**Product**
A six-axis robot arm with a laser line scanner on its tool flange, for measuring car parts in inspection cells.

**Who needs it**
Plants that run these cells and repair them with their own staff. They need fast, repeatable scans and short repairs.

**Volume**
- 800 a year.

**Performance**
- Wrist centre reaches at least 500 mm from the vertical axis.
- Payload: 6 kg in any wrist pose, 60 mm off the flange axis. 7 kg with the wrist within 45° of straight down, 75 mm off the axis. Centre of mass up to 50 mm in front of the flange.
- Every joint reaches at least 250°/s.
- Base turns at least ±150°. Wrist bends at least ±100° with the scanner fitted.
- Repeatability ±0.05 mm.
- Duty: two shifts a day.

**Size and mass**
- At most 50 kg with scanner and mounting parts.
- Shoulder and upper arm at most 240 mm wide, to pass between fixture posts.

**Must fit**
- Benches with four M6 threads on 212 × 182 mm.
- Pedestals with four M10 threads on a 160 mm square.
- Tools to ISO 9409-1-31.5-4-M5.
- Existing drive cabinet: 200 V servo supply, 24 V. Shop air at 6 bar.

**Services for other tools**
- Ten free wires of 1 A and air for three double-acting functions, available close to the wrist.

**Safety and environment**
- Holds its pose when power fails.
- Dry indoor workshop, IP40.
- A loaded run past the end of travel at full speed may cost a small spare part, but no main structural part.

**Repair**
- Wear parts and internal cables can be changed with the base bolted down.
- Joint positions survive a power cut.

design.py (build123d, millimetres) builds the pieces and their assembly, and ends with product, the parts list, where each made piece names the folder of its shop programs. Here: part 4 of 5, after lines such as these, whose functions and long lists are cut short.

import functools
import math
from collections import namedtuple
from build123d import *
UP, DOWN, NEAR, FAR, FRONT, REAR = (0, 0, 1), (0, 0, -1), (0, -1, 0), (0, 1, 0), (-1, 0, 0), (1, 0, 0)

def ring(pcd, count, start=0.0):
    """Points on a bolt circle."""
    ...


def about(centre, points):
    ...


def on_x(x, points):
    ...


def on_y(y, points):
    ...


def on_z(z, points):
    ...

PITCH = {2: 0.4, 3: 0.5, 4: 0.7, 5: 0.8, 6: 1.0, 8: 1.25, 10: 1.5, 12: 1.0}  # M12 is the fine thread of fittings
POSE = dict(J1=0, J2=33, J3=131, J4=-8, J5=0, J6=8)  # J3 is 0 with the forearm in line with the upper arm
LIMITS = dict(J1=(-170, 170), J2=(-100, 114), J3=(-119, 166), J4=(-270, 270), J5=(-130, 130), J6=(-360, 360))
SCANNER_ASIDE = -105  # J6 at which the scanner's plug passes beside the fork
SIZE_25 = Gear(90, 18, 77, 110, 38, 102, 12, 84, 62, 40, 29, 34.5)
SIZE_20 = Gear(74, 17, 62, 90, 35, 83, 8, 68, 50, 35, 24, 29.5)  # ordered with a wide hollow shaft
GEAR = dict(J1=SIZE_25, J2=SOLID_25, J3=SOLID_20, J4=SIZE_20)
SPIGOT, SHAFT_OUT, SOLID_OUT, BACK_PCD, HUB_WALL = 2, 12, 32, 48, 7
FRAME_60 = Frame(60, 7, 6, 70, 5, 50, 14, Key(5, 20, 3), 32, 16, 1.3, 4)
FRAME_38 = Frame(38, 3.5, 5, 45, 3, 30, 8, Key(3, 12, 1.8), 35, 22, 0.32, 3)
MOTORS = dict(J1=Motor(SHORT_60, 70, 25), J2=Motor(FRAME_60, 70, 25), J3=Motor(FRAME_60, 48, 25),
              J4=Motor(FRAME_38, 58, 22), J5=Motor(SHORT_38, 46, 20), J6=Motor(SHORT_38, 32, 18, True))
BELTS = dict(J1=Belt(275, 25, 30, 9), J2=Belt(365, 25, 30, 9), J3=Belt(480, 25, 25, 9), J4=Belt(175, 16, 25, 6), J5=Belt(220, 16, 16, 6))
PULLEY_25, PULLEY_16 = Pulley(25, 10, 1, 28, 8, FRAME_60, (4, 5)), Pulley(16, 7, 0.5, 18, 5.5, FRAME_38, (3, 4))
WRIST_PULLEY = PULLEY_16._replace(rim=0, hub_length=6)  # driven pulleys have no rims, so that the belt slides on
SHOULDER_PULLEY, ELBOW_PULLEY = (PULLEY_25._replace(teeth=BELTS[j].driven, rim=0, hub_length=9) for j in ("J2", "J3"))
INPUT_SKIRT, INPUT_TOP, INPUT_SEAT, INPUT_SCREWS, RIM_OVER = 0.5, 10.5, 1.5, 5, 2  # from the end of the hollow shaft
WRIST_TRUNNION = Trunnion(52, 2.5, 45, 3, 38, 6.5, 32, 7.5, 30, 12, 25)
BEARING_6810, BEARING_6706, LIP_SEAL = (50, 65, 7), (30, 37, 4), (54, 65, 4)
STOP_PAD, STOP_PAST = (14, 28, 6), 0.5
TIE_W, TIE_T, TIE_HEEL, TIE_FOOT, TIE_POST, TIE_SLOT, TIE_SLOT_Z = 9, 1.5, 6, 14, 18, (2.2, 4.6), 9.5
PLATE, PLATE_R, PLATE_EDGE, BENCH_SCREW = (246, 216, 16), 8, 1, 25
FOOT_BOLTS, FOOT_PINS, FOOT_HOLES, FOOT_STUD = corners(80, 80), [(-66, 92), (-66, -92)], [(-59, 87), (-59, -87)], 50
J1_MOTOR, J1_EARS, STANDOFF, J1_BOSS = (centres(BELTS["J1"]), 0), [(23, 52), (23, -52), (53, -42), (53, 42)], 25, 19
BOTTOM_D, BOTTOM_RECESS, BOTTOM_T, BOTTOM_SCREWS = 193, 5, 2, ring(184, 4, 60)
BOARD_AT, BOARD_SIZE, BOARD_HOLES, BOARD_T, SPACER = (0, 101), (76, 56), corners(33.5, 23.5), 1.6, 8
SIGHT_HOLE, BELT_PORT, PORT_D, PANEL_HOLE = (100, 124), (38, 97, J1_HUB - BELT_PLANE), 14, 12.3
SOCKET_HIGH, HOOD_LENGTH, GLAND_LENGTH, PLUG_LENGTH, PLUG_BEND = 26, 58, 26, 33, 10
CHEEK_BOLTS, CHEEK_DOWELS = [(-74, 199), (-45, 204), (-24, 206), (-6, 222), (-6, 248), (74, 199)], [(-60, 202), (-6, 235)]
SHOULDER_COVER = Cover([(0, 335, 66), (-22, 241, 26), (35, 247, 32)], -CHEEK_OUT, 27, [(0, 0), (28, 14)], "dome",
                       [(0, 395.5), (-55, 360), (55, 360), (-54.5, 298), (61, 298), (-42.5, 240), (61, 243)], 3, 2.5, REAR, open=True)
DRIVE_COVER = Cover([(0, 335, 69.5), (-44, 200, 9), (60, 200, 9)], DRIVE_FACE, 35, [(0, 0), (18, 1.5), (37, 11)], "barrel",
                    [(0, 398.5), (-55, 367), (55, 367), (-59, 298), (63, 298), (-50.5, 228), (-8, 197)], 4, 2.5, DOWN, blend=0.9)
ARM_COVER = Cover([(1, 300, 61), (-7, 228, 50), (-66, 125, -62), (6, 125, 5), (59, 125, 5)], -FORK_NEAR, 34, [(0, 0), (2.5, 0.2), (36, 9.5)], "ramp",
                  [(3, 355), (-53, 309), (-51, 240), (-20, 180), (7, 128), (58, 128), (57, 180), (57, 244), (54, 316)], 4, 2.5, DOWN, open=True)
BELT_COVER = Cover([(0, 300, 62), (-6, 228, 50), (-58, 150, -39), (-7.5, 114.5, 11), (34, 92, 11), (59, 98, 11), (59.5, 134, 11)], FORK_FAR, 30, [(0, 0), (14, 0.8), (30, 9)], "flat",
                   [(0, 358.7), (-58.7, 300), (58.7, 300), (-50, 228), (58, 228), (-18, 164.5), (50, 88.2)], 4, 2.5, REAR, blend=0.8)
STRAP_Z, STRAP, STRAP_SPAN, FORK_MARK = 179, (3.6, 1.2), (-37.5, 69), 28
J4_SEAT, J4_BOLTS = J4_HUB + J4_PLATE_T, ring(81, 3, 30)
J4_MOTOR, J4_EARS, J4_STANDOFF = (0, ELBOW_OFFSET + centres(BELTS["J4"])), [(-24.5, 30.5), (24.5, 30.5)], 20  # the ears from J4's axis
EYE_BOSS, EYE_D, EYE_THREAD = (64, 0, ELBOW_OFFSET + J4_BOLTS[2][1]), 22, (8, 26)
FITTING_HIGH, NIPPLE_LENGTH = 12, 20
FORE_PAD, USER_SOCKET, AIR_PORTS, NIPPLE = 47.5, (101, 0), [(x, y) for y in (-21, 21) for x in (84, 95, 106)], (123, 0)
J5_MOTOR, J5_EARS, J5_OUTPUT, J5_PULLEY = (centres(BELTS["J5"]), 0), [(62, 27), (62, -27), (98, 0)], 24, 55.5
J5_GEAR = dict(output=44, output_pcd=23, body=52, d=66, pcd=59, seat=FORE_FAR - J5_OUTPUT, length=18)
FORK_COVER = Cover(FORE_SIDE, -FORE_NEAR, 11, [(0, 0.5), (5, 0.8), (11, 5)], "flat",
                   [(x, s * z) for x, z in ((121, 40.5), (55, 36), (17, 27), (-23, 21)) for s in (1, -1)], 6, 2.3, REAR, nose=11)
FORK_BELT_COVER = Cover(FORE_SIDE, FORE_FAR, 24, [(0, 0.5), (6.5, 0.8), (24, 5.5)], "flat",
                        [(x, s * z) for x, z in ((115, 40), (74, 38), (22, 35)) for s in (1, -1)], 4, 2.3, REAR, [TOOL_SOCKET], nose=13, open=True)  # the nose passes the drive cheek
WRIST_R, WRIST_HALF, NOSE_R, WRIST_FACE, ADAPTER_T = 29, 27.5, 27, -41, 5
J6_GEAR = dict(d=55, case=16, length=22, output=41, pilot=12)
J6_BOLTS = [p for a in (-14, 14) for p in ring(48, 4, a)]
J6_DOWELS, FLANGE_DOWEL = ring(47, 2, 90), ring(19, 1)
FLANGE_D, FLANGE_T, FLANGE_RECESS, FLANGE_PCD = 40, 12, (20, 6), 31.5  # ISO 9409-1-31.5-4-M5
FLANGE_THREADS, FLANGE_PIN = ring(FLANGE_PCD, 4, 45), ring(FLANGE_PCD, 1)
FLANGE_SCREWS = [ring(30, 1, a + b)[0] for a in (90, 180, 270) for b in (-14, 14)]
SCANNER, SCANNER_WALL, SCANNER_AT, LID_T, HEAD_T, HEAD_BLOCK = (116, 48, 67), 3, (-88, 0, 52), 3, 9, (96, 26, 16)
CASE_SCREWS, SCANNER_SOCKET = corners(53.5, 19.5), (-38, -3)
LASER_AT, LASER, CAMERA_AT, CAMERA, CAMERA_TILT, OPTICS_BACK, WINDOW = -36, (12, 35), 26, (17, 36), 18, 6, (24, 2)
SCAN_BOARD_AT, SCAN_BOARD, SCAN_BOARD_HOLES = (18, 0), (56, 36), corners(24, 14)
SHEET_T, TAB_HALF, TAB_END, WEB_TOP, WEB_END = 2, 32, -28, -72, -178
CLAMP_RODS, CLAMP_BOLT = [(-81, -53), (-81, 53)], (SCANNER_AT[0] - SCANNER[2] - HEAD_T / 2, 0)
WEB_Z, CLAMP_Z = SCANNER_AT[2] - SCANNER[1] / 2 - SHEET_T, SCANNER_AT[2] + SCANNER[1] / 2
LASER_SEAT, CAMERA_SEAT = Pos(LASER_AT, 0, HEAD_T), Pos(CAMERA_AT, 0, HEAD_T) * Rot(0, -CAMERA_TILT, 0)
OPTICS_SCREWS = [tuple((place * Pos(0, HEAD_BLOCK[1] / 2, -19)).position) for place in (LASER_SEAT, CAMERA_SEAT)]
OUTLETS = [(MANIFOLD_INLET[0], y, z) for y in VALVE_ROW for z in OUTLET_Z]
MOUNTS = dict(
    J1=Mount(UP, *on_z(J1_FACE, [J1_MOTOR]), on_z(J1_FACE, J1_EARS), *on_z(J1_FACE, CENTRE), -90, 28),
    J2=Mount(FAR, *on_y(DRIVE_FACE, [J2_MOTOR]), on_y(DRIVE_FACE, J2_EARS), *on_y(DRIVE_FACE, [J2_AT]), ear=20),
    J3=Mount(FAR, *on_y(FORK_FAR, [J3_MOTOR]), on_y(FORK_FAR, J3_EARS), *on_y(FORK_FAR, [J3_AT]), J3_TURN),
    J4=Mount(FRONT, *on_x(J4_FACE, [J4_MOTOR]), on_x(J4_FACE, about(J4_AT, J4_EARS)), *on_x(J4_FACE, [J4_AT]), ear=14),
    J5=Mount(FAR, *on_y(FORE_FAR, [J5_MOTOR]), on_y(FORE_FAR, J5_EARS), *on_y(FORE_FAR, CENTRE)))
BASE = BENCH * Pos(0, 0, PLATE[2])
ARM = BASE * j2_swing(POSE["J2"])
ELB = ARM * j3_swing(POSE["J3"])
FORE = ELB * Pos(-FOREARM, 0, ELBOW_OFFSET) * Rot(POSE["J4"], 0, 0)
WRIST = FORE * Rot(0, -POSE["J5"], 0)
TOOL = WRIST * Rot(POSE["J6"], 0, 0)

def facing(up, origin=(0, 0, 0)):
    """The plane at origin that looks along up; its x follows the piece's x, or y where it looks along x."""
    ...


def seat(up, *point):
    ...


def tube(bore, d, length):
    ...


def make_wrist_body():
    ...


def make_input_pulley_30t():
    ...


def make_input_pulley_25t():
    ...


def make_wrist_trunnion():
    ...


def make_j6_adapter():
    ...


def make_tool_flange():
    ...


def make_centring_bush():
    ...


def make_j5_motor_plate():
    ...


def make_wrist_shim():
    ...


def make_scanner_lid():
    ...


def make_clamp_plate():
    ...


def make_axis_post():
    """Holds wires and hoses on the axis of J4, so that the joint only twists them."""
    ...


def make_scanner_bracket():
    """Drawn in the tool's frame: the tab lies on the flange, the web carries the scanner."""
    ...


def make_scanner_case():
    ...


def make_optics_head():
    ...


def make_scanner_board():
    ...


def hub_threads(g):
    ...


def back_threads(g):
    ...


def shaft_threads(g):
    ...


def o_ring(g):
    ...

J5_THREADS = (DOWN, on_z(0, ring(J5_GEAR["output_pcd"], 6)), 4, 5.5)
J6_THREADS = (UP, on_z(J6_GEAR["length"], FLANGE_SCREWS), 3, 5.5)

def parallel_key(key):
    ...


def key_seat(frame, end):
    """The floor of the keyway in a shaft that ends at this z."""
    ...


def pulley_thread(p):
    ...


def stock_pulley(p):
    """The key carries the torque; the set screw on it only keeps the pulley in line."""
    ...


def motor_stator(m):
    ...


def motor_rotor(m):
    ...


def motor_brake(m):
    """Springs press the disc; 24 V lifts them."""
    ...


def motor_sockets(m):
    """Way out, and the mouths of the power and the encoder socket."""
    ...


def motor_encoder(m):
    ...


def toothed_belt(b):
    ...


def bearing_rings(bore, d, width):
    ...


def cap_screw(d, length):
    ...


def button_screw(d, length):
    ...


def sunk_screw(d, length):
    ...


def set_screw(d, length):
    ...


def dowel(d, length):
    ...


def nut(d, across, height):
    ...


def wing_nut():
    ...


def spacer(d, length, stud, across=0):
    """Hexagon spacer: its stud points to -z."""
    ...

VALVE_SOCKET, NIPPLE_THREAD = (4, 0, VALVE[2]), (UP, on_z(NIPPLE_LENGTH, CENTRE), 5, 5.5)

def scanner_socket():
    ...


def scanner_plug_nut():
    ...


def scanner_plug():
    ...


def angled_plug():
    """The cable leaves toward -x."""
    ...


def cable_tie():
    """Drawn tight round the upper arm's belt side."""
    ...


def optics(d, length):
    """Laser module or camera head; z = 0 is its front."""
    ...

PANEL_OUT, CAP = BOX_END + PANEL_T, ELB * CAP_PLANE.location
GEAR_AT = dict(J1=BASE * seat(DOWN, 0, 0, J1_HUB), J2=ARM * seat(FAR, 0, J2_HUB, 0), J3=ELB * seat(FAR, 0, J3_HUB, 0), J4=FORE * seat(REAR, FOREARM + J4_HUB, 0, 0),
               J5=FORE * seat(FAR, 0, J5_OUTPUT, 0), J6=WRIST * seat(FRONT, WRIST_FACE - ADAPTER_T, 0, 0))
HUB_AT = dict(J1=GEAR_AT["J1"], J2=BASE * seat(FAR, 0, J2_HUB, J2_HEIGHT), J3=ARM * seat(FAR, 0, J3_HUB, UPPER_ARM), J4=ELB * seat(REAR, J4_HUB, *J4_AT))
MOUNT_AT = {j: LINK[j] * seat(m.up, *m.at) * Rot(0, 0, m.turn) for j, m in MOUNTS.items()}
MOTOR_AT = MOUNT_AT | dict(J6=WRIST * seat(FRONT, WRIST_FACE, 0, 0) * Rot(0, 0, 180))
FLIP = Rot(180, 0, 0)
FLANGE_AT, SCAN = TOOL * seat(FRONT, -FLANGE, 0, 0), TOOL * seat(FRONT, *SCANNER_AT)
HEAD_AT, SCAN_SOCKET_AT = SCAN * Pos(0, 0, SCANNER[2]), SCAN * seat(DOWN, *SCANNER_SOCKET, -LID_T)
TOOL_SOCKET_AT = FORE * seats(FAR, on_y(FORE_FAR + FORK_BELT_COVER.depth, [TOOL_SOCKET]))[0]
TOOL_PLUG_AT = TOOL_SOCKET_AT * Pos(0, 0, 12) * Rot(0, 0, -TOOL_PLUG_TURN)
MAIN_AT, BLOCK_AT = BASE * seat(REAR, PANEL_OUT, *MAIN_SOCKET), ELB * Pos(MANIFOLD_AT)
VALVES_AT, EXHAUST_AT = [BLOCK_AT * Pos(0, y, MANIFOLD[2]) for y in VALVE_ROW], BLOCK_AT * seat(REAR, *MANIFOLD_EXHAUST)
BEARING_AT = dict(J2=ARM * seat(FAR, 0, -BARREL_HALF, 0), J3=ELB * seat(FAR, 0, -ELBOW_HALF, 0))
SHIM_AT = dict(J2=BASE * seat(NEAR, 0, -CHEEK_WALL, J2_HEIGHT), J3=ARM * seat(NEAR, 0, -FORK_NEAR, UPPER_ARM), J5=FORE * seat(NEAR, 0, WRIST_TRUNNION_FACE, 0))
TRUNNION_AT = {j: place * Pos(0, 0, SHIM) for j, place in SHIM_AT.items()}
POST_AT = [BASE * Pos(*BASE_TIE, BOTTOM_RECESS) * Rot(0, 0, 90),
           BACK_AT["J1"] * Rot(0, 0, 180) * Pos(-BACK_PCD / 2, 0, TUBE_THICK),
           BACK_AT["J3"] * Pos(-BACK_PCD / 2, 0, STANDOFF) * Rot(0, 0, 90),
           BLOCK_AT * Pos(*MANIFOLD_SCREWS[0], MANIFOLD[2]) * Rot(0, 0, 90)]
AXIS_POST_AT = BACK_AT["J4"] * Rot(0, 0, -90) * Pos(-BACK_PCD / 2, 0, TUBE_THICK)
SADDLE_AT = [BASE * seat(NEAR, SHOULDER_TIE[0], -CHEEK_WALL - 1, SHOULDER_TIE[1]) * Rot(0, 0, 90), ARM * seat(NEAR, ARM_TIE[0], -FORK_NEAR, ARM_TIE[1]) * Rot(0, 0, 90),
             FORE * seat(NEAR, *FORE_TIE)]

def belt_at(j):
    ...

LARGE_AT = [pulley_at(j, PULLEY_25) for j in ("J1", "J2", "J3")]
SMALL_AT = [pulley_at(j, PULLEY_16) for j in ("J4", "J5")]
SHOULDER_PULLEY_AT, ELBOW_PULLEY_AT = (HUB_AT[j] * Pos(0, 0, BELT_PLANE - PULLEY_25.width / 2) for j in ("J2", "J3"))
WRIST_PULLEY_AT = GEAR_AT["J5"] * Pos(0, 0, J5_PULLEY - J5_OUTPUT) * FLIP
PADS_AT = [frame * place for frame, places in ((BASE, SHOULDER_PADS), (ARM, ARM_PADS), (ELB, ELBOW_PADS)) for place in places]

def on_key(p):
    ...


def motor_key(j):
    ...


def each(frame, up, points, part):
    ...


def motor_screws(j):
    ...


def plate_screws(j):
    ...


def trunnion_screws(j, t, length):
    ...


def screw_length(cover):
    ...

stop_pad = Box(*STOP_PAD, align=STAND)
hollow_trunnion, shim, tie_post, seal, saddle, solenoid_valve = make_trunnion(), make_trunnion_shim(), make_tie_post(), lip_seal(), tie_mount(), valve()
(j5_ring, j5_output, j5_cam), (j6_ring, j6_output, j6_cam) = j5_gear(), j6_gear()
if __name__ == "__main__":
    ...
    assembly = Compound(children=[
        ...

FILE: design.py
        *each(GEAR_AT["J5"], UP, on_z(J5_GEAR["length"], ring(J5_GEAR["pcd"], 8, 22.5)), cap_screw(3, 12)),  # J5 gear screw
        *each(WRIST, NEAR, on_y(20, ring(J5_GEAR["output_pcd"], 6)), sunk_screw(4, 8)),  # J5 output screw
        WRIST * seat(FAR, 0, -WRIST_HALF, 0) * bearing_rings(*BEARING_6706)[0],  # Wrist bearing inner ring-1
        WRIST * seat(FAR, 0, -WRIST_HALF, 0) * bearing_rings(*BEARING_6706)[1],  # Wrist bearing outer ring-1
        SHIM_AT["J5"] * make_wrist_shim(),  # Wrist shim-1
        TRUNNION_AT["J5"] * make_wrist_trunnion(),  # Wrist trunnion-1
        *trunnion_screws("J5", WRIST_TRUNNION, 8),  # J5 trunnion screw
        MOUNT_AT["J5"] * make_j5_motor_plate(),  # J5 motor plate-1
        MOTOR_AT["J5"] * motor_stator(MOTORS["J5"]),  # J5 motor-1
        MOTOR_AT["J5"] * motor_rotor(MOTORS["J5"]),  # J5 rotor-1
        MOTOR_AT["J5"] * motor_brake(MOTORS["J5"]),  # J5 brake-1
        MOTOR_AT["J5"] * motor_encoder(MOTORS["J5"]),  # J5 encoder-1
        *motor_screws("J5"),  # J5 motor screw
        *plate_screws("J5"),  # J5 plate screw
        belt_at("J5") * toothed_belt(BELTS["J5"]),  # J5 belt-1

        WRIST * make_wrist_body(),  # Wrist body-1
        WRIST * seat(FRONT, WRIST_FACE, 0, 0) * make_j6_adapter(),  # J6 adapter-1
        *each(WRIST, FRONT, on_x(WRIST_FACE + 5.5, J6_DOWELS), dowel(3, 10)),  # J6 dowel
        MOTOR_AT["J6"] * motor_stator(MOTORS["J6"]),  # J6 motor-1
        MOTOR_AT["J6"] * motor_rotor(MOTORS["J6"]),  # J6 rotor-1
        MOTOR_AT["J6"] * motor_brake(MOTORS["J6"]),  # J6 brake-1
        MOTOR_AT["J6"] * motor_encoder(MOTORS["J6"]),  # J6 encoder-1
        *motor_screws("J6"),  # J6 motor screw
        GEAR_AT["J6"] * j6_ring,  # J6 circular spline-1
        TOOL * seat(FRONT, WRIST_FACE - ADAPTER_T, 0, 0) * j6_output,  # J6 flexspline-1
        MOTOR_AT["J6"] * Pos(0, 0, ADAPTER_T) * j6_cam,  # J6 wave generator-1
        *each(GEAR_AT["J6"], UP, on_z(J6_GEAR["case"], J6_BOLTS), cap_screw(3, 30)),  # J6 gear screw
        FLANGE_AT * make_tool_flange(),  # Tool flange-1
        *each(FLANGE_AT, DOWN, on_z(3.2 - FLANGE_T, FLANGE_DOWEL), dowel(3, 6)),  # Flange dowel
        *each(FLANGE_AT, UP, on_z(-4, FLANGE_SCREWS), cap_screw(3, 12)),  # Tool flange screw

        *[place * stock_pulley(PULLEY_25) for place in LARGE_AT],  # Motor pulley
        *[place * on_key(PULLEY_25) for place in LARGE_AT],  # Motor pulley set screw
        *[motor_key(j) for j in ("J1", "J2", "J3")],  # Motor pulley key
        *[place * stock_pulley(PULLEY_16) for place in SMALL_AT],  # Small pulley
        *[place * on_key(PULLEY_16) for place in SMALL_AT],  # Small pulley set screw
        *[motor_key(j) for j in ("J4", "J5")],  # Small pulley key
        WRIST_PULLEY_AT * stock_pulley(WRIST_PULLEY),  # Wrist pulley-1
        WRIST_PULLEY_AT * on_key(WRIST_PULLEY),  # Wrist pulley set screw-1
        GEAR_AT["J5"] * key_seat(FRAME_38, J5_PULLEY - J5_OUTPUT) * parallel_key(FRAME_38.key),  # Wrist pulley key-1
        SHOULDER_PULLEY_AT * stock_pulley(SHOULDER_PULLEY),  # Shoulder pulley-1
        SHOULDER_PULLEY_AT * on_key(SHOULDER_PULLEY),  # Shoulder pulley set screw-1
        HUB_AT["J2"] * key_seat(FRAME_60, SOLID_OUT) * parallel_key(FRAME_60.key),  # Shoulder pulley key-1
        ELBOW_PULLEY_AT * stock_pulley(ELBOW_PULLEY),  # Elbow pulley-1
        ELBOW_PULLEY_AT * on_key(ELBOW_PULLEY),  # Elbow pulley set screw-1
        HUB_AT["J3"] * key_seat(FRAME_60, SOLID_OUT) * parallel_key(FRAME_60.key),  # Elbow pulley key-1
        HUB_AT["J1"] * Pos(0, 0, SHAFT_OUT) * make_input_pulley_30t(),  # Input pulley 30T-1
        HUB_AT["J4"] * Pos(0, 0, SHAFT_OUT) * make_input_pulley_25t(),  # Input pulley 25T-1
        *[GEAR_AT[j] * Pos(0, 0, 0.6 - SIZE_25.length) * o_ring(SIZE_25) for j in ("J1", "J2")],  # Large O ring
        *[GEAR_AT[j] * Pos(0, 0, 0.6 - SIZE_20.length) * o_ring(SIZE_20) for j in ("J3", "J4")],  # Small O ring
        *[SHIM_AT[j] * shim for j in ("J2", "J3")],  # Trunnion shim
        *[TRUNNION_AT[j] * hollow_trunnion for j in ("J2", "J3")],  # Trunnion
        *[place * Pos(0, 0, LIP_SEAL[2]) * bearing_rings(*BEARING_6810)[0] for place in BEARING_AT.values()],  # Bearing inner ring
        *[place * Pos(0, 0, LIP_SEAL[2]) * bearing_rings(*BEARING_6810)[1] for place in BEARING_AT.values()],  # Bearing outer ring
        *[place * seal for place in BEARING_AT.values()],  # Lip seal
        *[place * stop_pad for place in PADS_AT],  # Stop pad
        *[place * tie_post for place in POST_AT],  # Tie post
        AXIS_POST_AT * make_axis_post(),  # Axis post-1
        *[place * Pos(0, 0, TIE_T) * button_screw(4, 10) for place in (POST_AT[1], AXIS_POST_AT)],  # Tie post screw
        POST_AT[2] * Pos(0, 0, TIE_T) * button_screw(4, 8),  # Barrel tie screw-1
        POST_AT[2] * Pos(0, 0, -STANDOFF) * spacer(4, STANDOFF, 6),  # Tie standoff-1
        ARM * Pos(0, 0, STRAP_Z) * cable_tie(),  # Cable tie-1
        POST_AT[0] * Pos(0, 0, -BOTTOM_T) * FLIP * button_screw(4, 8),  # Base tie screw-1
        POST_AT[0] * Pos(0, 0, TIE_T) * nut(4, 7, 3.2),  # Base tie nut-1
        *[place * saddle for place in SADDLE_AT],  # Tie mount
        *[place * Pos(0, 0, 1.5) * button_screw(3, 6) for place in SADDLE_AT],  # Tie mount screw

        TOOL * make_scanner_bracket(),  # Scanner bracket-1
        FLANGE_AT * make_centring_bush(),  # Centring bush-1
        *each(FLANGE_AT, UP, on_z(SHEET_T, FLANGE_THREADS), cap_screw(5, 8)),  # Tool screw
        *each(FLANGE_AT, UP, on_z(-6.5, FLANGE_PIN), dowel(5, 10)),  # Tool pin
        SCAN * make_scanner_case(),  # Scanner case-1
        SCAN * Pos(0, 0, -LID_T) * make_scanner_lid(),  # Scanner lid-1
        *each(SCAN, DOWN, on_z(-LID_T, CASE_SCREWS), sunk_screw(3, 10)),  # Scanner lid screw
        HEAD_AT * make_optics_head(),  # Optics head-1
        *each(HEAD_AT, UP, on_z(HEAD_T, CASE_SCREWS), sunk_screw(3, 16)),  # Optics head screw
        HEAD_AT * LASER_SEAT * Pos(0, 0, -OPTICS_BACK) * optics(*LASER),  # Line laser-1
        HEAD_AT * CAMERA_SEAT * Pos(0, 0, -OPTICS_BACK) * optics(*CAMERA),  # Camera-1
        *each(HEAD_AT, FAR, [(x, d / 2 + 3.98, z) for (x, _, z), d in zip(OPTICS_SCREWS, (LASER[0], CAMERA[0]))], set_screw(3, 4)),  # Optics set screw
        *each(HEAD_AT, UP, [(x, 0, HEAD_T - WINDOW[1]) for x in (LASER_AT, CAMERA_AT)], tube(0, *WINDOW)),  # Window
        *each(SCAN, UP, on_z(0, about(SCAN_BOARD_AT, SCAN_BOARD_HOLES)), spacer(3, SPACER, 3)),  # Scanner board spacer
        SCAN * Pos(*SCAN_BOARD_AT, SPACER) * make_scanner_board(),  # Scanner board-1
        *each(SCAN, UP, on_z(SPACER + BOARD_T, about(SCAN_BOARD_AT, SCAN_BOARD_HOLES)), button_screw(3, 6)),  # Scanner board screw
        SCAN_SOCKET_AT * scanner_socket(),  # Scanner socket-1
        SCAN_SOCKET_AT * Pos(0, 0, -LID_T) * FLIP * nut(12, 15, 3),  # Scanner socket nut-1
        TOOL_SOCKET_AT * scanner_socket(),  # Tool socket-1
        TOOL_SOCKET_AT * Pos(0, 0, -FORK_BELT_COVER.wall) * FLIP * nut(12, 15, 3),  # Tool socket nut-1
        TOOL_SOCKET_AT * Pos(0, 0, 4) * scanner_plug_nut(),  # Tool plug nut-1
        TOOL_PLUG_AT * angled_plug(),  # Tool plug-1
        SCAN_SOCKET_AT * Pos(0, 0, 4) * scanner_plug_nut(),  # Scanner plug nut-1
        SCAN_SOCKET_AT * Pos(0, 0, 12) * scanner_plug(),  # Scanner plug-1
        TOOL * Pos(0, 0, CLAMP_Z) * make_clamp_plate(),  # Clamp plate-1
        *each(TOOL, UP, on_z(CLAMP_Z + SHEET_T, [*CLAMP_RODS, CLAMP_BOLT]), cap_screw(4, 60)),  # Clamp screw
        *each(TOOL, DOWN, on_z(WEB_Z, CLAMP_RODS), wing_nut()),  # Wing nut
        *each(TOOL, DOWN, on_z(WEB_Z, [CLAMP_BOLT]), nut(4, 7, 3.2)),  # Clamp nut
    ])

    # ============================================================ parts list
    pieces, bodies, copies = {}, {"base": []}, {}
    GREY, COVER_GREY = "#c6cac5 paint", "#c6cac5 plastic"
    # The castings are heat-treated to T6 before they are milled
    A356, AL, DC01, C45 = "aluminium A356", "aluminium 6061-T6", "steel DC01", "steel C45"

    def listed(name, on, count, words):
        """Enters a piece; on is the body of all its copies, or a list with one body for each."""
        on = [on] * count if isinstance(on, str) else on
        pieces[name], copies[name] = words, [f"{name}-{k + 1}" for k in range(len(on))]
        for body, copy in zip(on, copies[name]):
            bodies.setdefault(body, []).append(copy)

    def made(name, on, material, finish):
        listed(name, on, 1, dict(folder=name.lower().replace(" ", "_"), material=material, finish=finish))

    def bought(name, on, what, count=1, **words):
        listed(name, on, count, dict(bought=what, **words))

    def tapped(up, at, d, depth):
        return [{"male": False, "d": d, "pitch": PITCH.get(d, 1.5), "from": list(p), "to": list(Vector(p) - Vector(up) * depth)} for p in at]

    def stud(d, length, start=0):
        return [{"male": True, "d": d, "pitch": PITCH.get(d, 1.5), "from": [0, 0, start], "to": [0, 0, start - length]}]

    def point(frame, *p):
        return [round(v, 3) for v in (frame * Pos(*p)).position]

    def way(frame, up=UP):
        return [round(v, 5) for v in ((frame * Pos(up)).position - frame.position)]

    LINKS = ["base", "shoulder", "upper arm", "elbow", "forearm", "wrist", "tool"]
    PARENT, CHILD = dict(zip(POSE, LINKS)), dict(zip(POSE, LINKS[1:]))
    for name, on in (("Base", "base"), ("Shoulder", "shoulder"), ("Drive cheek", "shoulder"), ("Upper arm", "upper arm"), ("Elbow housing", "elbow"),
                     ("Forearm", "forearm"), ("Wrist body", "wrist")):
        made(name, on, A356, GREY)
    COVERS = [("Shoulder cover", "shoulder", BASE, SHOULDER_COVER), ("Shoulder belt cover", "shoulder", BASE, DRIVE_COVER), ("Arm cover", "upper arm", ARM, ARM_COVER),
              ("Arm belt cover", "upper arm", ARM, BELT_COVER), ("Fork cover", "forearm", FORE, FORK_COVER), ("Fork belt cover", "forearm", FORE, FORK_BELT_COVER)]
    for name, on, _, cover in COVERS:
        made(name, on, "ABS V0", COVER_GREY)
        bought(f"{name} screw", on, f"ISO4762 M3x{screw_length(cover)}", len(cover.screws))
    made("Elbow cap", "elbow", "ABS V0", COVER_GREY)
    made("Inspection cap", "base", "ABS V0", "black plastic")
    made("Mounting plate", "base", "mild steel S235", "nickel steel")
    made("J1 stop", "base", "structural steel S355", "zinc steel")
    made("Bottom cover", "base", DC01, "zinc steel")
    made("Connector panel", "base", DC01, GREY)
    made("Input pulley 30T", "J1 input", AL, "aluminium")
    made("Input pulley 25T", "J4 input", AL, "aluminium")
    made("Trunnion", ["shoulder", "upper arm"], C45, "blackened steel")
    made("Wrist trunnion", "forearm", C45, "blackened steel")
    made("Trunnion shim", ["shoulder", "upper arm"], "stainless steel 304", "stainless steel")
    made("Wrist shim", "forearm", "stainless steel 304", "stainless steel")
    made("J1 cable tube", "shoulder", AL, "aluminium")
    made("J4 cable tube", "forearm", AL, "aluminium")
    made("J3 hub plate", "upper arm", AL, "aluminium")
    made("J4 hub plate", "elbow", AL, "aluminium")
    made("J6 adapter", "wrist", AL, GREY)
    made("Tool flange", "tool", C45, "blackened steel")
    made("Centring bush", "tool", C45, "blackened steel")
    made("Valve manifold", "elbow", AL, "aluminium")
    made("Tie post", ["base", "shoulder", "elbow", "elbow"], DC01, "zinc steel")
    made("Axis post", "forearm", DC01, "zinc steel")
    made("Battery board", "base", "FR4", "green plastic")
    made("Scanner board", "tool", "FR4", "green plastic")
    made("Scanner bracket", "tool", "stainless steel 304", "stainless steel")
    made("Scanner case", "tool", "aluminium 6063-T6", "#1d1f22 paint")
    made("Scanner lid", "tool", "aluminium 5052-H32", "aluminium")
    made("Optics head", "tool", AL, "#55554f paint")
    made("Clamp plate", "tool", DC01, "#3a3f4c paint")

    STEEL, BRASS = dict(material="steel", finish="steel"), dict(material="brass", finish="nickel")
    DARK, BLACK = dict(material="steel", finish="blackened steel"), dict(material="PA6", finish="black plastic")
    RUBBER, ZINC = dict(material="rubber NBR", finish="black rubber"), dict(material="steel", finish="zinc steel")
    # Motors and reducers have the outer sizes of their frames
    RATIO = dict(J1=80, J2=100, J3=100, J4=50, J5=80, J6=50)
    WATTS, AMPS = dict(J1=400, J2=400, J3=200, J4=150, J5=100, J6=50), dict(J1=2.6, J2=2.6, J3=1.5, J4=1.3, J5=0.9, J6=0.6)
    MOTOR_GRAMS = dict(J1=(860, 270, 250, 25), J2=(860, 270, 480, 70), J3=(570, 190, 480, 70), J4=(360, 105, 220, 40), J5=(280, 80, 100, 25), J6=(190, 60, 95, 22))
    GEAR_GRAMS = {25: (760, 960, 380), 20: (500, 620, 260), 17: (190, 130, 80), 14: (170, 120, 60)}
    for j, size in zip(POSE, (25, 25, 20, 20, 17, 14)):
        m, f = MOTORS[j], MOTORS[j].frame
        shaft = "J6 input" if j == "J6" else f"{j} motor shaft"
        motor = f"AC servo motor 200 V {WATTS[j]} W, {f.side} square, 6500 rpm, 17 bit absolute encoder, 24 V spring brake {f.holds} N m"
        for part, look, grams in zip(("motor", "rotor", "brake", "encoder"), (DARK, STEEL, STEEL, BLACK), MOTOR_GRAMS[j]):
            bought(f"{j} {part}", shaft if part == "rotor" else PARENT[j], motor, grams=grams, **look)
        bought(f"{j} motor screw", PARENT[j], f"ISO4762 M{f.screw}x{f.flange + f.plate}", 4)
        hollow = j in GEAR and GEAR[j].bore > 0
        form = "hollow shaft" if hollow else "keyed input shaft" if j in GEAR else "flat"
        gear = f"strain wave reducer size {size}, ratio {RATIO[j]}, {form}, sealed, with crossed roller bearing"
        threads = [hub_threads(GEAR[j]), back_threads(GEAR[j]), hollow and shaft_threads(GEAR[j])] if j in GEAR else [None, J5_THREADS if j == "J5" else J6_THREADS, None]
        for part, on, grams, holes in zip(("circular spline", "flexspline", "wave generator"), (PARENT[j], CHILD[j], f"{j} input"), GEAR_GRAMS[size], threads):
            bought(f"{j} {part}", on, gear, grams=grams, threads=tapped(*holes) if holes else [], **(DARK if j == "J6" else STEEL))
        if j in BELTS:
            made(f"{j} motor plate", PARENT[j], "mild steel S235", "zinc steel")
            bought(f"{j} plate screw", PARENT[j], f"ISO4762 M4x{12 if j in ('J2', 'J3') else 10}", len(MOUNTS[j].ears))
            bought(f"{j} belt", PARENT[j], f"toothed belt HTD {BELTS[j].length}-5M-{BELTS[j].width}", material="rubber CR", finish="black rubber",
                   grams=round(BELTS[j].length * BELTS[j].width * 0.004))
        if j in GEAR:
            bought(f"{j} hub screw", PARENT[j], "ISO4762 M4x16", GEAR[j].bolts)
            bought(f"{j} flange screw", CHILD[j], f"ISO4762 M4x{30 if size == 25 else 25}", GEAR[j].bolts)
        if hollow:
            bought(f"{j} pulley screw", f"{j} input", "ISO4762 M3x16", INPUT_SCREWS)
    for name, p, on in (("Motor pulley", PULLEY_25, ["J1 motor shaft", "J2 motor shaft", "J3 motor shaft"]), ("Small pulley", PULLEY_16, ["J4 motor shaft", "J5 motor shaft"]),
                        ("Shoulder pulley", SHOULDER_PULLEY, ["J2 input"]), ("Elbow pulley", ELBOW_PULLEY, ["J3 input"]), ("Wrist pulley", WRIST_PULLEY, ["J5 input"])):
        key = p.frame.key
        bought(name, on, f"toothed pulley HTD {p.teeth}-5M-{p.width - 1}, {'two rims' if p.rim else 'no rims'}, bore {p.frame.shaft} H7 with keyway",
               material="aluminium", finish="aluminium", grams=round(stock_pulley(p).volume * 0.0027), threads=tapped(*pulley_thread(p)))
        bought(f"{name} key", on, f"parallel key DIN 6885 A {key.side} x {key.side} x {key.length}", grams=round(parallel_key(key).volume * 0.00785, 1), **STEEL)
        bought(f"{name} set screw", on, "ISO4026 M{}x{}".format(*p.screw))
    for name, on, what, count in (
            ("Foot pin", "base", "ISO2338 6x18", 1), ("Foot washer", "base", "ISO7089 M10", 4), ("Foot nut", "base", "ISO4032 M10", 4),
            ("Bench washer", "base", "ISO7089 M6", 4), ("Bench screw", "base", f"ISO4762 M6x{BENCH_SCREW}", 4), ("Bottom screw", "base", "ISO7380 M4x8", 4),
            ("Panel screw", "base", "ISO7380 M4x10", 6), ("Main socket screw", "base", "ISO4762 M3x6", 4), ("Earth screw", "base", "ISO4762 M4x12", 1),
            ("J1 stop screw", "base", "ISO4026 M4x12", 1), ("Bonding screw", "base", "ISO4762 M4x8", 1), ("Base tie nut", "base", "ISO4032 M4", 1), ("Clip screw", "forearm", "ISO4762 M3x5", 1),
            ("Battery board screw", "base", "ISO7380 M3x6", 4), ("Inspection cap screw", "base", "ISO10642 M5x20", 1), ("Box plug", "base", "ISO7380 M5x6", 1),
            ("Base tie screw", "base", "ISO7380 M4x8", 1), ("J1 tube screw", "shoulder", "ISO7380 M4x8", 3), ("Cheek bolt", "shoulder", "ISO4762 M6x20", len(CHEEK_BOLTS)),
            ("Cheek dowel", "shoulder", "ISO2338 6x14", 2), ("Transport screw", "shoulder", "ISO4762 M8x12", 2), ("Dome plug", "shoulder", "ISO4762 M4x6", 1),
            ("J2 trunnion screw", "shoulder", "ISO7380 M4x12", 4), ("J3 trunnion screw", "upper arm", "ISO7380 M4x12", 4), ("Hub plate screw", "upper arm", "ISO7380 M4x14", 8),
            ("Elbow cap screw", "elbow", "ISO4762 M3x10", 6), ("Manifold screw", "elbow", "ISO4762 M4x30", 2),
            ("Gallery plug", "elbow", "ISO4026 M4x4", 3), ("Valve screw", "elbow", "ISO4762 M2x20", 6), ("J4 web screw", "elbow", "ISO4762 M5x16", 3),
            ("J4 tube screw", "forearm", "ISO7380 M4x8", 3),
            ("User socket screw", "forearm", "ISO7380 M3x8", 4), ("Forearm plug", "forearm", "ISO4762 M3x6", 1), ("J5 gear screw", "forearm", "ISO4762 M3x12", 8),
            ("J5 trunnion screw", "forearm", "ISO7380 M3x8", 4), ("J5 output screw", "wrist", "ISO10642 M4x8", 6), ("J6 gear screw", "wrist", "ISO4762 M3x30", 8),
            ("Tool flange screw", "tool", "ISO4762 M3x12", 6), ("Tool screw", "tool", "ISO4762 M5x8", 4), ("Tool pin", "tool", "ISO2338 5x10", 1),
            ("Scanner lid screw", "tool", "ISO10642 M3x10", 4), ("Optics head screw", "tool", "ISO10642 M3x16", 4), ("Optics set screw", "tool", "ISO4026 M3x4", 2),
            ("Scanner board screw", "tool", "ISO7380 M3x6", 4), ("Clamp screw", "tool", "ISO4762 M4x60", 3), ("Wing nut", "tool", "DIN315 M4", 2), ("Clamp nut", "tool", "ISO4032 M4", 1),
            ("J6 dowel", "wrist", "ISO2338 3x10", 2), ("Flange dowel", "tool", "ISO2338 3x6", 1),
            ("Tie post screw", ["shoulder", "forearm"], "ISO7380 M4x10", 2), ("Barrel tie screw", "elbow", "ISO7380 M4x8", 1),
            ("Tie mount screw", ["shoulder", "upper arm", "forearm"], "ISO7380 M3x6", 3)):
        bought(name, on, what, count)
    for name in ("Bonding screw", "Bench screw", "Panel screw", "Main socket screw", "Earth screw", "Inspection cap screw", "Box plug", "Transport screw", "Dome plug", "Elbow cap screw",
                 "User socket screw", "Forearm plug", "Tool screw", "Scanner lid screw", "Clamp screw", *(f"{cover[0]} screw" for cover in COVERS)):
        pieces[name]["finish"] = "zinc steel"
    for name, on, d, length, male in (("Tie standoff", ["elbow"], 4, STANDOFF, 6), ("Battery board spacer", "base", 3, SPACER, 3), ("Scanner board spacer", "tool", 3, SPACER, 3)):
        bought(name, on, f"hexagon spacer M{d} x {length}, male-female", 4, threads=stud(d, male) + tapped(UP, [(0, 0, length)], d, min(length - 1, 10)), material="steel", finish="zinc steel")
    bought("J4 standoff", "elbow", f"hexagon spacer M4 x {J4_STANDOFF}, 10 across, male-female", len(J4_EARS),
           threads=stud(4, 6) + tapped(UP, [(0, 0, J4_STANDOFF)], 4, 10), material="aluminium", finish="aluminium")
    bought("Bearing inner ring", ["shoulder", "upper arm"], "ball bearing 6810-2RS C3, 50 x 65 x 7", grams=23, **STEEL)

    bought("Bearing outer ring", ["upper arm", "elbow"], "ball bearing 6810-2RS C3, 50 x 65 x 7", grams=29, **STEEL)
    bought("Wrist bearing inner ring", "forearm", "ball bearing 6706-2RS C3, 30 x 37 x 4", grams=4, **STEEL)
    bought("Wrist bearing outer ring", "wrist", "ball bearing 6706-2RS C3, 30 x 37 x 4", grams=4, **STEEL)
    bought("Lip seal", ["upper arm", "elbow"], "rotary lip seal 54 x 65 x 4", grams=6, **RUBBER)
    bought("Large O ring", ["shoulder", "upper arm"], f"ORING {SIZE_25.spigot + 3}x1.5")
    bought("Small O ring", ["elbow", "forearm"], f"ORING {SIZE_20.spigot + 3}x1.5")
    bought("Stop pad", ["shoulder"] * 2 + ["upper arm"] * 2 + ["elbow"] * 2, "polyurethane buffer pad {} x {} x {}, 95 Shore A".format(*STOP_PAD), material="TPU", finish="#b9b9a8 plastic", grams=3)
    bought("Port plug", "base", f"rubber blanking plug for a {PORT_D} mm hole", grams=1, **RUBBER)
    bought("Foot stud", "base", f"stud bolt DIN 976 M10 x {FOOT_STUD}, class 8.8", 4, grams=25, threads=stud(10, FOOT_STUD), **ZINC)
    bought("Foot spring washer", "base", "spring washer DIN 127 B 10", 4, grams=2.5, **ZINC)
    bought("Toothed washer", "base", "serrated washer DIN 6798 A 4.3", 2, grams=0.1, **ZINC)
    bought("Diamond pin", "base", "diamond locating dowel 6 m6 x 18, hardened and ground, lands 5.97", grams=3, **STEEL)
    bought("Eye plug", "elbow", "extra low head screw M8 x 8", grams=4, threads=stud(EYE_THREAD[0], 8), **ZINC)
    bought("Belt port plug", "elbow", "blanking plug M6 x 4, low hexagon head", grams=3, threads=stud(6, 4), **ZINC)
    bought("Tie mount", ["shoulder", "upper arm", "forearm"], "screw-on cable tie mount 14 x 9", grams=0.5, **BLACK)
    CONNECTOR = "heavy-duty connector with a power module (24 crimp contacts, 400 V 10 A), a signal module (60 contacts) and a leading earth: bulkhead housing and hood"
    bought("Main socket", "base", CONNECTOR, material="aluminium", finish="#5f676c paint", grams=130)
    bought("Main plug", "base", CONNECTOR, material="aluminium", finish="#5f676c paint", grams=190, threads=tapped(UP, [(0, 0, HOOD_LENGTH)], 25, 10))
    bought("Main gland", "base", "cable gland M25 x 1.5", grams=60, threads=stud(25, 8), **BRASS)
    bought("Air inlet", "base", "push-in bulkhead union for 6 mm hose, M12 x 1", grams=16, threads=stud(12, 12), **BRASS)
    bought("Manifold inlet", "elbow", "push-in fitting for 6 mm hose, M5", grams=4, threads=stud(5, 4), **BRASS)
    bought("Air port", "forearm", "reducing push-in bulkhead union for 4 and 3 mm hose, M8", 6, grams=4, threads=stud(8, 10), **BRASS)
    bought("Manifold outlet", "elbow", "round push-in fitting for 3 mm hose, M5, hexagon socket", 6, grams=3, threads=stud(5, 4), **BRASS)
    bought("Exhaust nipple", "elbow", f"extension nipple M5 x {NIPPLE_LENGTH}, male-female", grams=9, threads=stud(5, 4) + tapped(*NIPPLE_THREAD), **BRASS)
    bought("Silencer", "elbow", "sintered bronze silencer, M5", grams=2, threads=stud(5, 4), **BRASS)
    bought("Valve", "elbow", "5/2 double solenoid sub-base valve with its gasket, 10 mm wide, 24 V 0.4 W", 3, material="aluminium", finish="#dcdcd4 plastic", grams=55)
    bought("User socket", "forearm", "flange receptacle, 10 pins 3 A, with screw cap", grams=38, **BRASS)
    for name, on, form in (("Scanner", "tool", "straight"), ("Tool", "forearm", "angled")):
        bought(f"{name} socket", on, "M12 panel socket, 8 pins", grams=14, threads=stud(12, 8) + stud(12, 9, 12), **BRASS)
        bought(f"{name} plug", on, f"M12 moulded plug, 8 pins, {form}", grams=9, **BLACK)
        bought(f"{name} plug nut", on, f"M12 moulded plug, 8 pins, {form}", grams=6, threads=tapped(DOWN, [(0, 0, 0)], 12, 8), **BRASS)
    for name, on, count in (("Tool socket nut", "forearm", 1), ("Scanner socket nut", "tool", 1), ("Panel nut", "base", 1)):
        bought(name, on, "panel nut M12 x 1", count, grams=2, threads=tapped(DOWN, [(0, 0, 0)], 12, 3), **BRASS)
    bought("Cable tie", "upper arm", "cable tie 3.6 x 300", grams=1.3, **BLACK)
    bought("Line laser", "tool", "line laser module 660 nm 5 mW, 5 V 40 mA, 12 x 35", grams=16, **BRASS)
    bought("Camera", "tool", "profile camera with 8 mm lens, global shutter, trigger input, line processor, calibration memory and 100BASE-T1, 5 V 1.5 W, 17 x 36",
           material="aluminium", finish="black paint", grams=20)  # smaller than stock cameras of this kind
    bought("Window", "tool", "red filter glass 24 x 2", 2, material="glass", finish="clear", grams=2)

    # ============================================================ joints and drives
    AXES = dict(J1=(BASE, UP), J2=(ARM, NEAR), J3=(ELB, NEAR), J4=(FORE, REAR), J5=(FORE, NEAR), J6=(WRIST, REAR))
    INPUT_PULLEY = dict(J1="Input pulley 30T-1", J2="Shoulder pulley-1", J3="Elbow pulley-1", J4="Input pulley 25T-1", J5="Wrist pulley-1")
    MOTOR_PULLEY = dict(J1="Motor pulley-1", J2="Motor pulley-2", J3="Motor pulley-3", J4="Small pulley-1", J5="Small pulley-2")
    # Rated torque is at most (motor x belt - loss) x ratio in N m, where the loss at the reducer's input includes the drag of its seals; speed in degrees a second.
    # J1 (1.53 - 0.50) x 80 = 82, J2 (1.53 - 0.33) x 100 = 120, J3 (0.64 - 0.16) x 100 = 48, J4 (0.75 - 0.37) x 50 = 19, J5 (0.32 - 0.11) x 80 = 17, J6 (0.16 - 0.06) x 50 = 5.
    # Stretched out with 7 kg, J2 holds 97 N m and J3 41; what is left to the peak brings them to full speed in 0.35 and 0.2 s.
    # 7 kg is allowed with the wrist within 45 degrees of straight down and up to 75 mm off J6's axis; otherwise 6 kg, 60 mm off.
    # Every motor has a spring brake. Through the gearing they hold J1 to J6 with 125, 156, 130, 25, 26 and 16 N m. J4 to J6 are limited in software.
    # The scanner stands out beside the flange and can meet the forearm from J5 85 degrees on. Before the wrist folds further, J6 turns it aside, where it is clear to 110 both ways.
    # Its lead follows all of J5 with the scanner aside, all of J6 with the wrist straight, and 55 degrees of J5 with 180 of J6 together; not both to their ends at once.
    RATINGS = dict(J1=(82, 178, 375), J2=(110, 204, 300), J3=(48, 107, 375), J4=(18, 50, 410), J5=(15, 29, 410), J6=(3.7, 12, 660))
    joints, couples, drives = [], [], []
    for j, (frame, along) in AXES.items():
        axis, at = way(frame, along), point(GEAR_AT[j], 0, 0, -12 if j in GEAR else 10)
        first = dict(after={"J6": SCANNER_ASIDE - POSE["J6"]}) if j == "J5" else {}
        joints += [dict(name=j, type="hinge", on=PARENT[j], moves=CHILD[j], at=at, axis=axis, range=[end - POSE[j] for end in LIMITS[j]], **first),
                   dict(name=f"{j} input", type="hinge", on=PARENT[j], moves=f"{j} input", at=at, axis=axis)]
        couples.append(dict(follows=f"{j} input", drive=j, ratio=-RATIO[j], between=[f"{j} wave generator-1", f"{j} flexspline-1"], unit=True))
        if j in BELTS:
            joints.append(dict(name=f"{j} motor shaft", type="hinge", on=PARENT[j], moves=f"{j} motor shaft", at=point(MOTOR_AT[j], 0, 0, 0), axis=axis))
            couples.append(dict(follows=f"{j} motor shaft", drive=f"{j} input", between=[MOTOR_PULLEY[j], INPUT_PULLEY[j]], belt=f"{j} belt-1"))
        drives.append(dict(joint=j, by=[f"{j} motor-1", f"{j} rotor-1"], brake=True, **dict(zip(("rated", "peak", "speed"), RATINGS[j]))))
    # Screws in metal, set screws and studs get thread locker, and the air threads sealant; neither is listed
    joins = [[a, b, "press"] for a, b in (
        ("Bearing inner ring-1", "Trunnion-1"), ("Bearing inner ring-2", "Trunnion-2"), ("Bearing outer ring-1", "Upper arm-1"), ("Bearing outer ring-2", "Elbow housing-1"),
        ("Lip seal-1", "Upper arm-1"), ("Lip seal-2", "Elbow housing-1"), ("Wrist bearing inner ring-1", "Wrist trunnion-1"), ("Wrist bearing outer ring-1", "Wrist body-1"),
        *[(pin, host) for name, host in (("Foot pin", "Mounting plate-1"), ("Cheek dowel", "Shoulder-1"), ("Diamond pin", "Mounting plate-1"), ("Tool pin", "Tool flange-1"),
                                        ("J6 dowel", "Wrist body-1"), ("Flange dowel", "Tool flange-1"), ("Port plug", "Base-1")) for pin in copies[name]])]
    joins += [[window, "Optics head-1", "glue"] for window in copies["Window"]] + [["Cable tie-1", "Arm belt cover-1", "tie"]]
    joins += [[copy, ("Shoulder-1", "Upper arm-1", "Elbow housing-1")[k // 2], "glue"] for k, copy in enumerate(copies["Stop pad"])]

    # ============================================================ order of assembly
    def put(frame, up, *names, travel=60):
        """One step for each name, all from the same side; a tuple of names goes in together."""
        batches = [name if isinstance(name, tuple) else (name,) for name in names]
        return [{"put": [c for name in batch for c in copies.get(name, [name])], "from": way(frame, up), "travel": travel} for batch in batches]

    def group(name, first, *steps):
        return [{"group": name, "steps": [{"put": put(BASE, UP, first)[0]["put"]}, *steps]}]

    def gear_unit(j):
        return f"{j} circular spline", f"{j} flexspline", f"{j} wave generator"

    def motor_unit(j):
        return f"{j} motor", f"{j} rotor", f"{j} brake", f"{j} encoder"

    def pulley_on(shaft, pulley):
        return [*put(shaft, REAR, pulley.replace("-", " key-")), *put(shaft, UP, pulley), *put(shaft, REAR, pulley.replace("-", " set screw-"))]

    def drive_group(j, *more):
        return group(f"{j} drive", motor_unit(j), *put(MOTOR_AT[j], UP, f"{j} motor plate"), *put(MOTOR_AT[j], DOWN, f"{j} motor screw", travel=130),
                     *pulley_on(MOTOR_AT[j], MOTOR_PULLEY[j]), *more)

    def pads_on(*numbers):
        return [step for k in numbers for step in put(PADS_AT[k - 1], UP, f"Stop pad-{k}", travel=120)]

    def belt_on(j):
        return [{"put": [f"{j} belt-1"], "in_place": "wound"}]

    def bearing(k):
        return f"Bearing inner ring-{k}", f"Bearing outer ring-{k}"

    shoulder_steps = [
        *group("J1 gear", gear_unit("J1"), *put(BASE, UP, "Large O ring-1", "J1 cable tube", "J1 tube screw", "Tie post-2", "Tie post screw-1", travel=90)),
        *group("shoulder", "Shoulder", *put(BASE, DOWN, "@J1 gear", "J1 flange screw", travel=90), *put(BASE, UP, "Dome plug", travel=200),
               *pads_on(1, 2), *put(BASE, NEAR, "Transport screw", "Tie mount-1", "Tie mount screw-1"), *put(BASE, FAR, "Cheek dowel", travel=80)),
        *put(BASE, UP, "@shoulder", travel=120), *put(BASE, DOWN, "J1 hub screw", travel=160),
        *drive_group("J1", *belt_on("J1")), {"put": ["@J1 drive"], "path": [[-24, 0, 0], [0, 0, -150]]},  # the belt goes in with the motor, and the input pulley into its loop
        *put(BASE, DOWN, INPUT_PULLEY["J1"], "J1 pulley screw", "J1 plate screw", travel=150)]
    upper_arm_steps = [
        *group("J2 gear", gear_unit("J2"), *put(ARM, NEAR, "Large O ring-2")),
        *group("upper arm", "Upper arm", *put(ARM, NEAR, bearing(1), "Lip seal-1", "Tie mount-2", "Tie mount screw-2"), *pads_on(3, 4),
               *put(ARM, FAR, "@J2 gear", "J2 flange screw", travel=80)),
        *put(BASE, FAR, "@upper arm", travel=200), *put(BASE, NEAR, "Trunnion shim-1", "Trunnion-1", "J2 trunnion screw", travel=90),
        *put(BASE, FAR, "Drive cheek", "Cheek bolt", "J2 hub screw", travel=80), *pulley_on(HUB_AT["J2"], INPUT_PULLEY["J2"])]
    forearm_steps = [
        *group("J4 gear", gear_unit("J4"), *put(FORE, FRONT, "Small O ring-2", "J4 cable tube", "J4 tube screw", "Axis post", "Tie post screw-2", travel=90)),
        *group("J6 drive", motor_unit("J6"), *put(WRIST, FRONT, "J6 adapter"), *put(WRIST, REAR, "J6 motor screw", travel=70), *put(WRIST, FRONT, gear_unit("J6"))),
        *group("J5 gear", gear_unit("J5"), *pulley_on(GEAR_AT["J5"], INPUT_PULLEY["J5"])),
        *group("flange", "Tool flange", *put(TOOL, REAR, "Flange dowel"), *put(TOOL, FRONT, "Tool pin")),
        *group("wrist", "Wrist body", *put(WRIST, FRONT, "J6 dowel")),
        *group("forearm", "Forearm", *put(FORE, REAR, "@J4 gear", "J4 flange screw", travel=90), *put(FORE, UP, "User socket", "User socket screw", "Forearm plug", "Clip screw"),
               *put(FORE, FRONT, "@wrist", travel=90), *put(FORE, FAR, "@J5 gear", "J5 gear screw"),
               *put(FORE, NEAR, "J5 output screw", ("Wrist bearing inner ring", "Wrist bearing outer ring"), "Wrist shim", "Wrist trunnion", "J5 trunnion screw", "Tie mount-3", "Tie mount screw-3", travel=90),
               *put(FORE, FRONT, "@J6 drive", "J6 gear screw", "@flange", "Tool flange screw", travel=80),
               *put(ELB, REAR, "J4 hub plate", "J4 hub screw", INPUT_PULLEY["J4"], "J4 pulley screw", "J4 standoff"))]
    elbow_steps = [
        *group("valves", "Valve manifold", *put(ELB, NEAR, "Gallery plug"), *put(ELB, FRONT, "Manifold inlet", "Manifold outlet"), *put(ELB, UP, "Valve", "Valve screw")),
        *drive_group("J4", *belt_on("J4")),  # the belt goes in with the motor: its loop passes over the cable tube and slides onto the input pulley
        *group("elbow", "Elbow housing", *put(ELB, NEAR, bearing(2), "Lip seal-2"), *pads_on(5, 6), *put(ELB, FRONT, "@forearm", travel=110),
               *[{"put": [copy], "path": [way(ELB, (50, 0, 0)), way(ELB, (0, -y / 2, 0)), way(ELB, (0, 0, 120))]} for copy, (y, _) in zip(copies["J4 web screw"], J4_BOLTS)],
               *put(ELB, UP, "@valves", "Tie post-4", "Manifold screw", "Belt port plug", travel=120), *put(ELB, REAR, "Exhaust nipple", "Silencer", "Eye plug"),
               {"put": ["@J4 drive"], "path": [way(ELB, (35, 0, 0)), way(ELB, (0, 0, 100))]}, *put(ELB, REAR, "J4 plate screw", travel=130)),
        *put(ARM, UP, "@elbow", travel=220), *put(ARM, NEAR, "Trunnion shim-2", "Trunnion-2", "J3 trunnion screw", travel=80),
        *group("J3 gear", gear_unit("J3"), *put(ARM, NEAR, "Small O ring-1", "Tie standoff", "Tie post-3", "Barrel tie screw")),
        *put(ARM, FAR, "@J3 gear", "J3 flange screw", "J3 hub plate", "Hub plate screw", "J3 hub screw", travel=100), *pulley_on(HUB_AT["J3"], INPUT_PULLEY["J3"])]
    closing_steps = [
        # These three motors follow the harness: it is threaded and tied through their openings.
        *drive_group("J2"), *put(BASE, FAR, "@J2 drive", "J2 plate screw", travel=180), *belt_on("J2"),
        *drive_group("J3"), *put(ARM, FAR, "@J3 drive", "J3 plate screw", travel=160), *belt_on("J3"),
        *put(FORE, UP, "Air port"), *drive_group("J5"), *put(FORE, FAR, "@J5 drive", "J5 plate screw", travel=110), *belt_on("J5"),
        *put(BASE, UP, "J1 stop", "Box plug"), *put(BASE, NEAR, "Inspection cap", "Inspection cap screw"), *put(BASE, FAR, "Port plug"),
        *put(BASE, REAR, "J1 stop screw", "Toothed washer-2", "Bonding screw"),
        *group("panel", "Connector panel", *put(BASE, REAR, "Main socket", "Main socket screw", "Air inlet"),
               *put(BASE, FRONT, "Panel nut", "Battery board spacer", "Battery board", "Battery board screw")),
        *put(BASE, REAR, "@panel", "Panel screw", "Toothed washer-1", "Earth screw"),
        *group("bottom", "Bottom cover", *put(BASE, DOWN, "Base tie screw"), *put(BASE, UP, "Tie post-1", "Base tie nut")), *put(BASE, DOWN, "@bottom", "Bottom screw"),
        *put(CAP, UP, "Elbow cap", "Elbow cap screw", travel=80),
        *[step for name, _, frame, cover in COVERS[:-1] for step in put(frame, (0, math.copysign(1, cover.seam), 0), name, f"{name} screw")],
        *group("socket cover", "Fork belt cover", *put(FORE, FAR, "Tool socket"), *put(FORE, NEAR, "Tool socket nut")), *put(FORE, FAR, "@socket cover", "Fork belt cover screw"),
        {"put": ["Cable tie-1"], "in_place": "tied"}]
    scanner_steps = [
        *group("optics", "Optics head", *put(HEAD_AT, DOWN, "Line laser"), *put(HEAD_AT * CAMERA_SEAT, DOWN, "Camera"), *put(HEAD_AT, FAR, "Optics set screw"), *put(HEAD_AT, UP, "Window")),
        *group("lid", "Scanner lid", *put(SCAN, DOWN, "Scanner socket"), *put(SCAN, UP, "Scanner socket nut", "Scanner board spacer", "Scanner board", "Scanner board screw")),
        *group("scanner", "Scanner case", *put(SCAN, UP, "@optics", "Optics head screw"), *put(SCAN, DOWN, "@lid", "Scanner lid screw")),
        *put(TOOL, FRONT, "Centring bush", "Scanner bracket", "Tool screw", travel=110), *put(TOOL, UP, "@scanner", "Clamp plate", "Clamp screw", travel=80), *put(TOOL, DOWN, "Wing nut", "Clamp nut"),
        *put(TOOL, REAR, ("Scanner plug", "Scanner plug nut"), travel=12), *put(FORE, FAR, ("Tool plug", "Tool plug nut"))]
    order = [
        {"put": ["Mounting plate-1"]}, *put(BASE, UP, "Foot stud", "Bench washer", "Bench screw", "Foot pin", "Diamond pin"),
        *group("arm", "Base", *shoulder_steps, *upper_arm_steps, *forearm_steps, *elbow_steps, *closing_steps),
        *put(BASE, UP, "@arm"),
        *[{"put": [copy], "path": [[0, 0, 30], [0, y, 0]]} for name in ("Foot washer", "Foot spring washer", "Foot nut") for copy, (_, y) in zip(copies[name], FOOT_BOLTS)],
        *put(BASE, REAR, "Main plug", "Main gland"), *scanner_steps]

    # The controller's cabinet holds the six servo drives, which trip on a motor's overload, the 24 V fuses, the scanner's computer and the stop circuit.
    # The stop button ramps all axes down, closes the brakes and opens the contactor; without power, springs close all six brakes.
    # Each brake has its own contact. To move the arm by hand, one axis at a time is freed from the pendant, out of the arm's reach.
    # All rails come in at the main socket, the phases in a module of their own behind a row of earths. Earth lead and socket are screwed to the base's bare metal;
    # each link is earthed through the motor that sits on its unpainted face, by AWG20 (0.05 ohm to the wrist).
    # Through the joints the harness is loose, greased, fine-stranded PTFE wires (2500 degrees a metre) and 2 mm pairs (1000), not a jacketed cable.
    # J4 twists it along a straight 229 mm from the elbow's back to a tie on its axis: 1180 degrees a metre at the ends of its range. J5 winds and unwinds a loop of 190 mm in the J6 leads: 680 at most.
    # Six soft 3 mm hoses are tied in with the wires and twist with them; together they fill a third of J4's tube. Pairs and hoses there wear, and are changed with the J4 belt.
    # The J1 and J4 belts go round the harness: to change one, that end of the harness is unplugged and drawn through it.
    #   200 V, three phases and earth from each drive to its motor's Micro-Fit: J1, J2 2.6 A (8 peak), J3 1.5 (4.5), J4 1.3 (3.9), J5 0.9 (2.7), J6 0.6 (1.8).
    #   24 V 1.65 A through the battery board to six contacts in the controller, and from each, past a suppressor on that board, to one motor's brake.
    #   24 V 0.12 A to that board; from it 5 V 0.42 A, and 3.6 V from two cells, to the encoders. Each encoder has its own screened pair to its drive.
    #   24 V 0.05 A from six outputs of the controller to the three valves; ten user wires of 1 A to the socket on the forearm.
    #   24 V 0.09 A and two screened pairs, Ethernet and trigger, to the tool socket, and by the scanner cable to the scanner board (5 V 0.34 A for camera and laser).
    #   The trigger is a 24 V 7 mA loop with its own return, which ends in a filter and an optocoupler on that board.
    def end(frame, at, out, on, by, row=REAR, **words):
        return dict(on=on, by=by, at=point(frame, *at), out=way(frame, out), row=way(frame, row), **words)

    def hold(frame, at, along, **words):
        return dict(at=point(frame, *at), along=way(frame, Vector(along).normalized()), **words)

    def run(start, length, stop, frame=BASE, *points):
        return [start, length, *[point(frame, *p) for p in points], stop]

    def on_post(k, d, along, outside=True):
        """A bundle d across, tied to one side of a post's leg."""
        return hold(POST_AT[k - 1], (TIE_FOOT + d / 2 if outside else TIE_FOOT - TIE_T - d / 2, 0, TIE_POST - 5), along, tie=f"Tie post-{k}")

    def on_saddle(k, d):
        return hold(SADDLE_AT[k - 1], (4.5, 0, 4 + d / 2), REAR, tie=f"Tie mount-{k}")

    def pins(frame, spots):
        return {str(k): point(frame, *p) for k, p in enumerate(spots, 1)}

    wires, pairs, signal_pins = [], [], []
    # The main socket's contacts: four for each motor, the housing's earth, then the signals, 9 mm beyond the row of earths.
    POWER_PINS = [(4.4 * (k - 2.5), 4 * (row - 4)) for k in range(len(MOTORS)) for row in range(4)] + [(11, 0.5)]

    def main_pin():
        row, k = divmod(len(signal_pins), 10)
        signal_pins.append((2.5 * (k - 4.5), 5 + 2.8 * row))
        return len(POWER_PINS) + len(signal_pins)

    def from_main(net, to, size, amps):
        wires.append([net, f"main.{main_pin()}", to, size, amps])

    def pair(net, start, start_pins, stop, stop_pins):
        """Two cores, and the screen on a contact of its own."""
        strands = [(f"{net}_P", "white", 0.02), (f"{net}_N", "blue", 0.02), (f"{net}_SCREEN", "screen", 0)]
        cores = [[name, str(a), str(b), colour, amps] for (name, colour, amps), a, b in zip(strands, start_pins, stop_pins)]
        return {"kind": "2x0.08 screened twisted pair robot cable", "d": 2, "from": start, "to": stop, "cores": cores}

    def phases(j, start, first, stop):
        return [[f"{j}_{phase}", f"{start}.{first + n}", f"{stop}.{n + 1}", f"AWG{20 if phase == 'PE' else GAUGE[j]} PTFE flex 600 V {colour}", AMPS[j] * (phase != "PE")]
                for n, (phase, colour) in enumerate((("U", "red"), ("V", "white"), ("W", "black"), ("PE", "green-yellow")))]

    def brake_leads(j, start, first, stop):
        return [[net, f"{start}.{first + n}", f"{stop}.{n + 5}", f"AWG26 PTFE flex 600 V {colour}", 0.3] for n, (net, colour) in enumerate(((f"BRAKE_{j}", "yellow"), ("GND", "blue")))]

    def encoder_supply(start, first, stop):
        return [[net, f"{start}.{first + n}", f"{stop}.{n + 1}", f"AWG28 PTFE flex {colour}", amps]
                for n, (net, colour, amps) in enumerate((("+5V", "red", 0.07), ("GND", "black", 0.07), ("VBAT", "orange", 0.001)))]

    def inline(name, out, mate):
        at, by = J6_PLUGS[name]
        return dict(body="forearm", by=by, at=point(FORE, *at), out=way(FORE, out), row=way(FORE, UP), mates=mate, after="J5 plate screw-1")

    ends, GAUGE, DATA_PINS = {}, dict(J1=20, J2=20, J3=22, J4=24, J5=24, J6=24), (4, 5, 6)
    SCANNER_NETS = [("+24V_IN", "brown", 0.09), ("GND", "blue", 0.09), ("DATA_P", "white", 0.01), ("DATA_N", "black", 0.01), ("TRIGGER_P", "grey", 0.01), ("TRIGGER_N", "pink", 0.01)]
    J6_PLUGS = dict(power=((80, -41, -13), "Micro-Fit 1x6"), signal=((80, -41, 11), "JST SM 6"))  # wire-to-wire pairs behind the J5 motor; neither fits that motor's sockets
    for k, (j, m) in enumerate(MOTORS.items()):
        out, (power, signal) = motor_sockets(m)
        row, later = tuple(facing(out).x_dir), dict(after=f"{j} plate screw-1") if j in ("J2", "J3", "J5") else {}
        if m.direct:
            ends |= {f"{j} {name}": inline(name, REAR, f"J6 leads.{name}") for name in J6_PLUGS}
        else:
            ends[f"{j} power"] = end(MOTOR_AT[j], power, out, f"{j} encoder-1", "Micro-Fit 2x3", row, **later)
            ends[f"{j} signal"] = end(MOTOR_AT[j], signal, out, f"{j} encoder-1", "JST GH 6", row, **later)
        wires += phases(j, "main", 4 * k + 1, f"{j} power") + encoder_supply("hub", 3 * k + 1, f"{j} signal")
        pairs.append(pair(f"{j}_DATA", "main", [main_pin() for _ in DATA_PINS], f"{j} signal", DATA_PINS))
        from_main(f"BRAKE_{j}", f"brakes.{5 + k}", "AWG26 PTFE yellow", 0.3)
        wires += brake_leads(j, "brakes", 11 + 2 * k, f"{j} power")
    pairs += [pair(net, "main", [main_pin() for _ in DATA_PINS], "tool", at) for net, at in (("DATA", (3, 4, 7)), ("TRIGGER", (5, 6, 8)))]
    for net, to, amps in (("+24V_IN", "brakes.1", 1.8), ("GND", "brakes.2", 0.9), ("+24V_IN", "brakes.3", 1.65), ("GND", "brakes.4", 0.9)):
        from_main(net, to, f"AWG24 PTFE {'blue' if net == 'GND' else 'red'}", amps)
    wires.append(["PE", f"main.{len(POWER_PINS)}", "bond.1", "1.5 mm2 flex green-yellow"])
    for pin in range(1, 11):
        from_main(f"USER{pin}", f"user.{pin}", "AWG26 PTFE flex grey", 1)
    for pin, (net, colour, amps) in enumerate(SCANNER_NETS[:2], 1):
        from_main(f"TOOL_{net}", f"tool.{pin}", f"AWG28 PTFE flex {colour}", amps)
    for k, place in enumerate(VALVES_AT, 1):
        ends[f"valve{k}"] = end(place, VALVE_SOCKET, UP, f"Valve-{k}", "JST GH 3", keyed="numbered sleeves")
        for pin, (coil, colour) in enumerate((("A", "brown"), ("B", "white"), ("COMMON", "blue")), 1):
            from_main(f"VALVE{k}_{coil}", f"valve{k}.{pin}", f"AWG28 PTFE flex {colour}", 0.02)
    # Each hose can be drawn out through its port's hole and pushed into the union there.
    hoses, hose_runs = [{"kind": "soft PU hose", "d": 6, "from": "air", "to": "manifold"}], []
    for k, (outlet, (x, y), head, tail) in enumerate(zip(OUTLETS, AIR_PORTS, (65, 70, 65, 70, 70, 75), (97, 92, 89) * 2), 1):
        ends[f"outlet{k}"] = end(BLOCK_AT, Vector(outlet) - (FITTING_HIGH, 0, 0), FRONT, f"Manifold outlet-{k}", "fitting", FAR)
        ends[f"port{k}"] = end(FORE, (x, y, FORE_PAD - 10), DOWN, f"Air port-{k}", "fitting")
        hoses.append({"kind": "soft PU hose", "d": 3, "from": f"outlet{k}", "to": f"port{k}"})
        hose_runs += [run(f"outlet{k}", head, "hoses"), run("fore", tail, f"port{k}")]
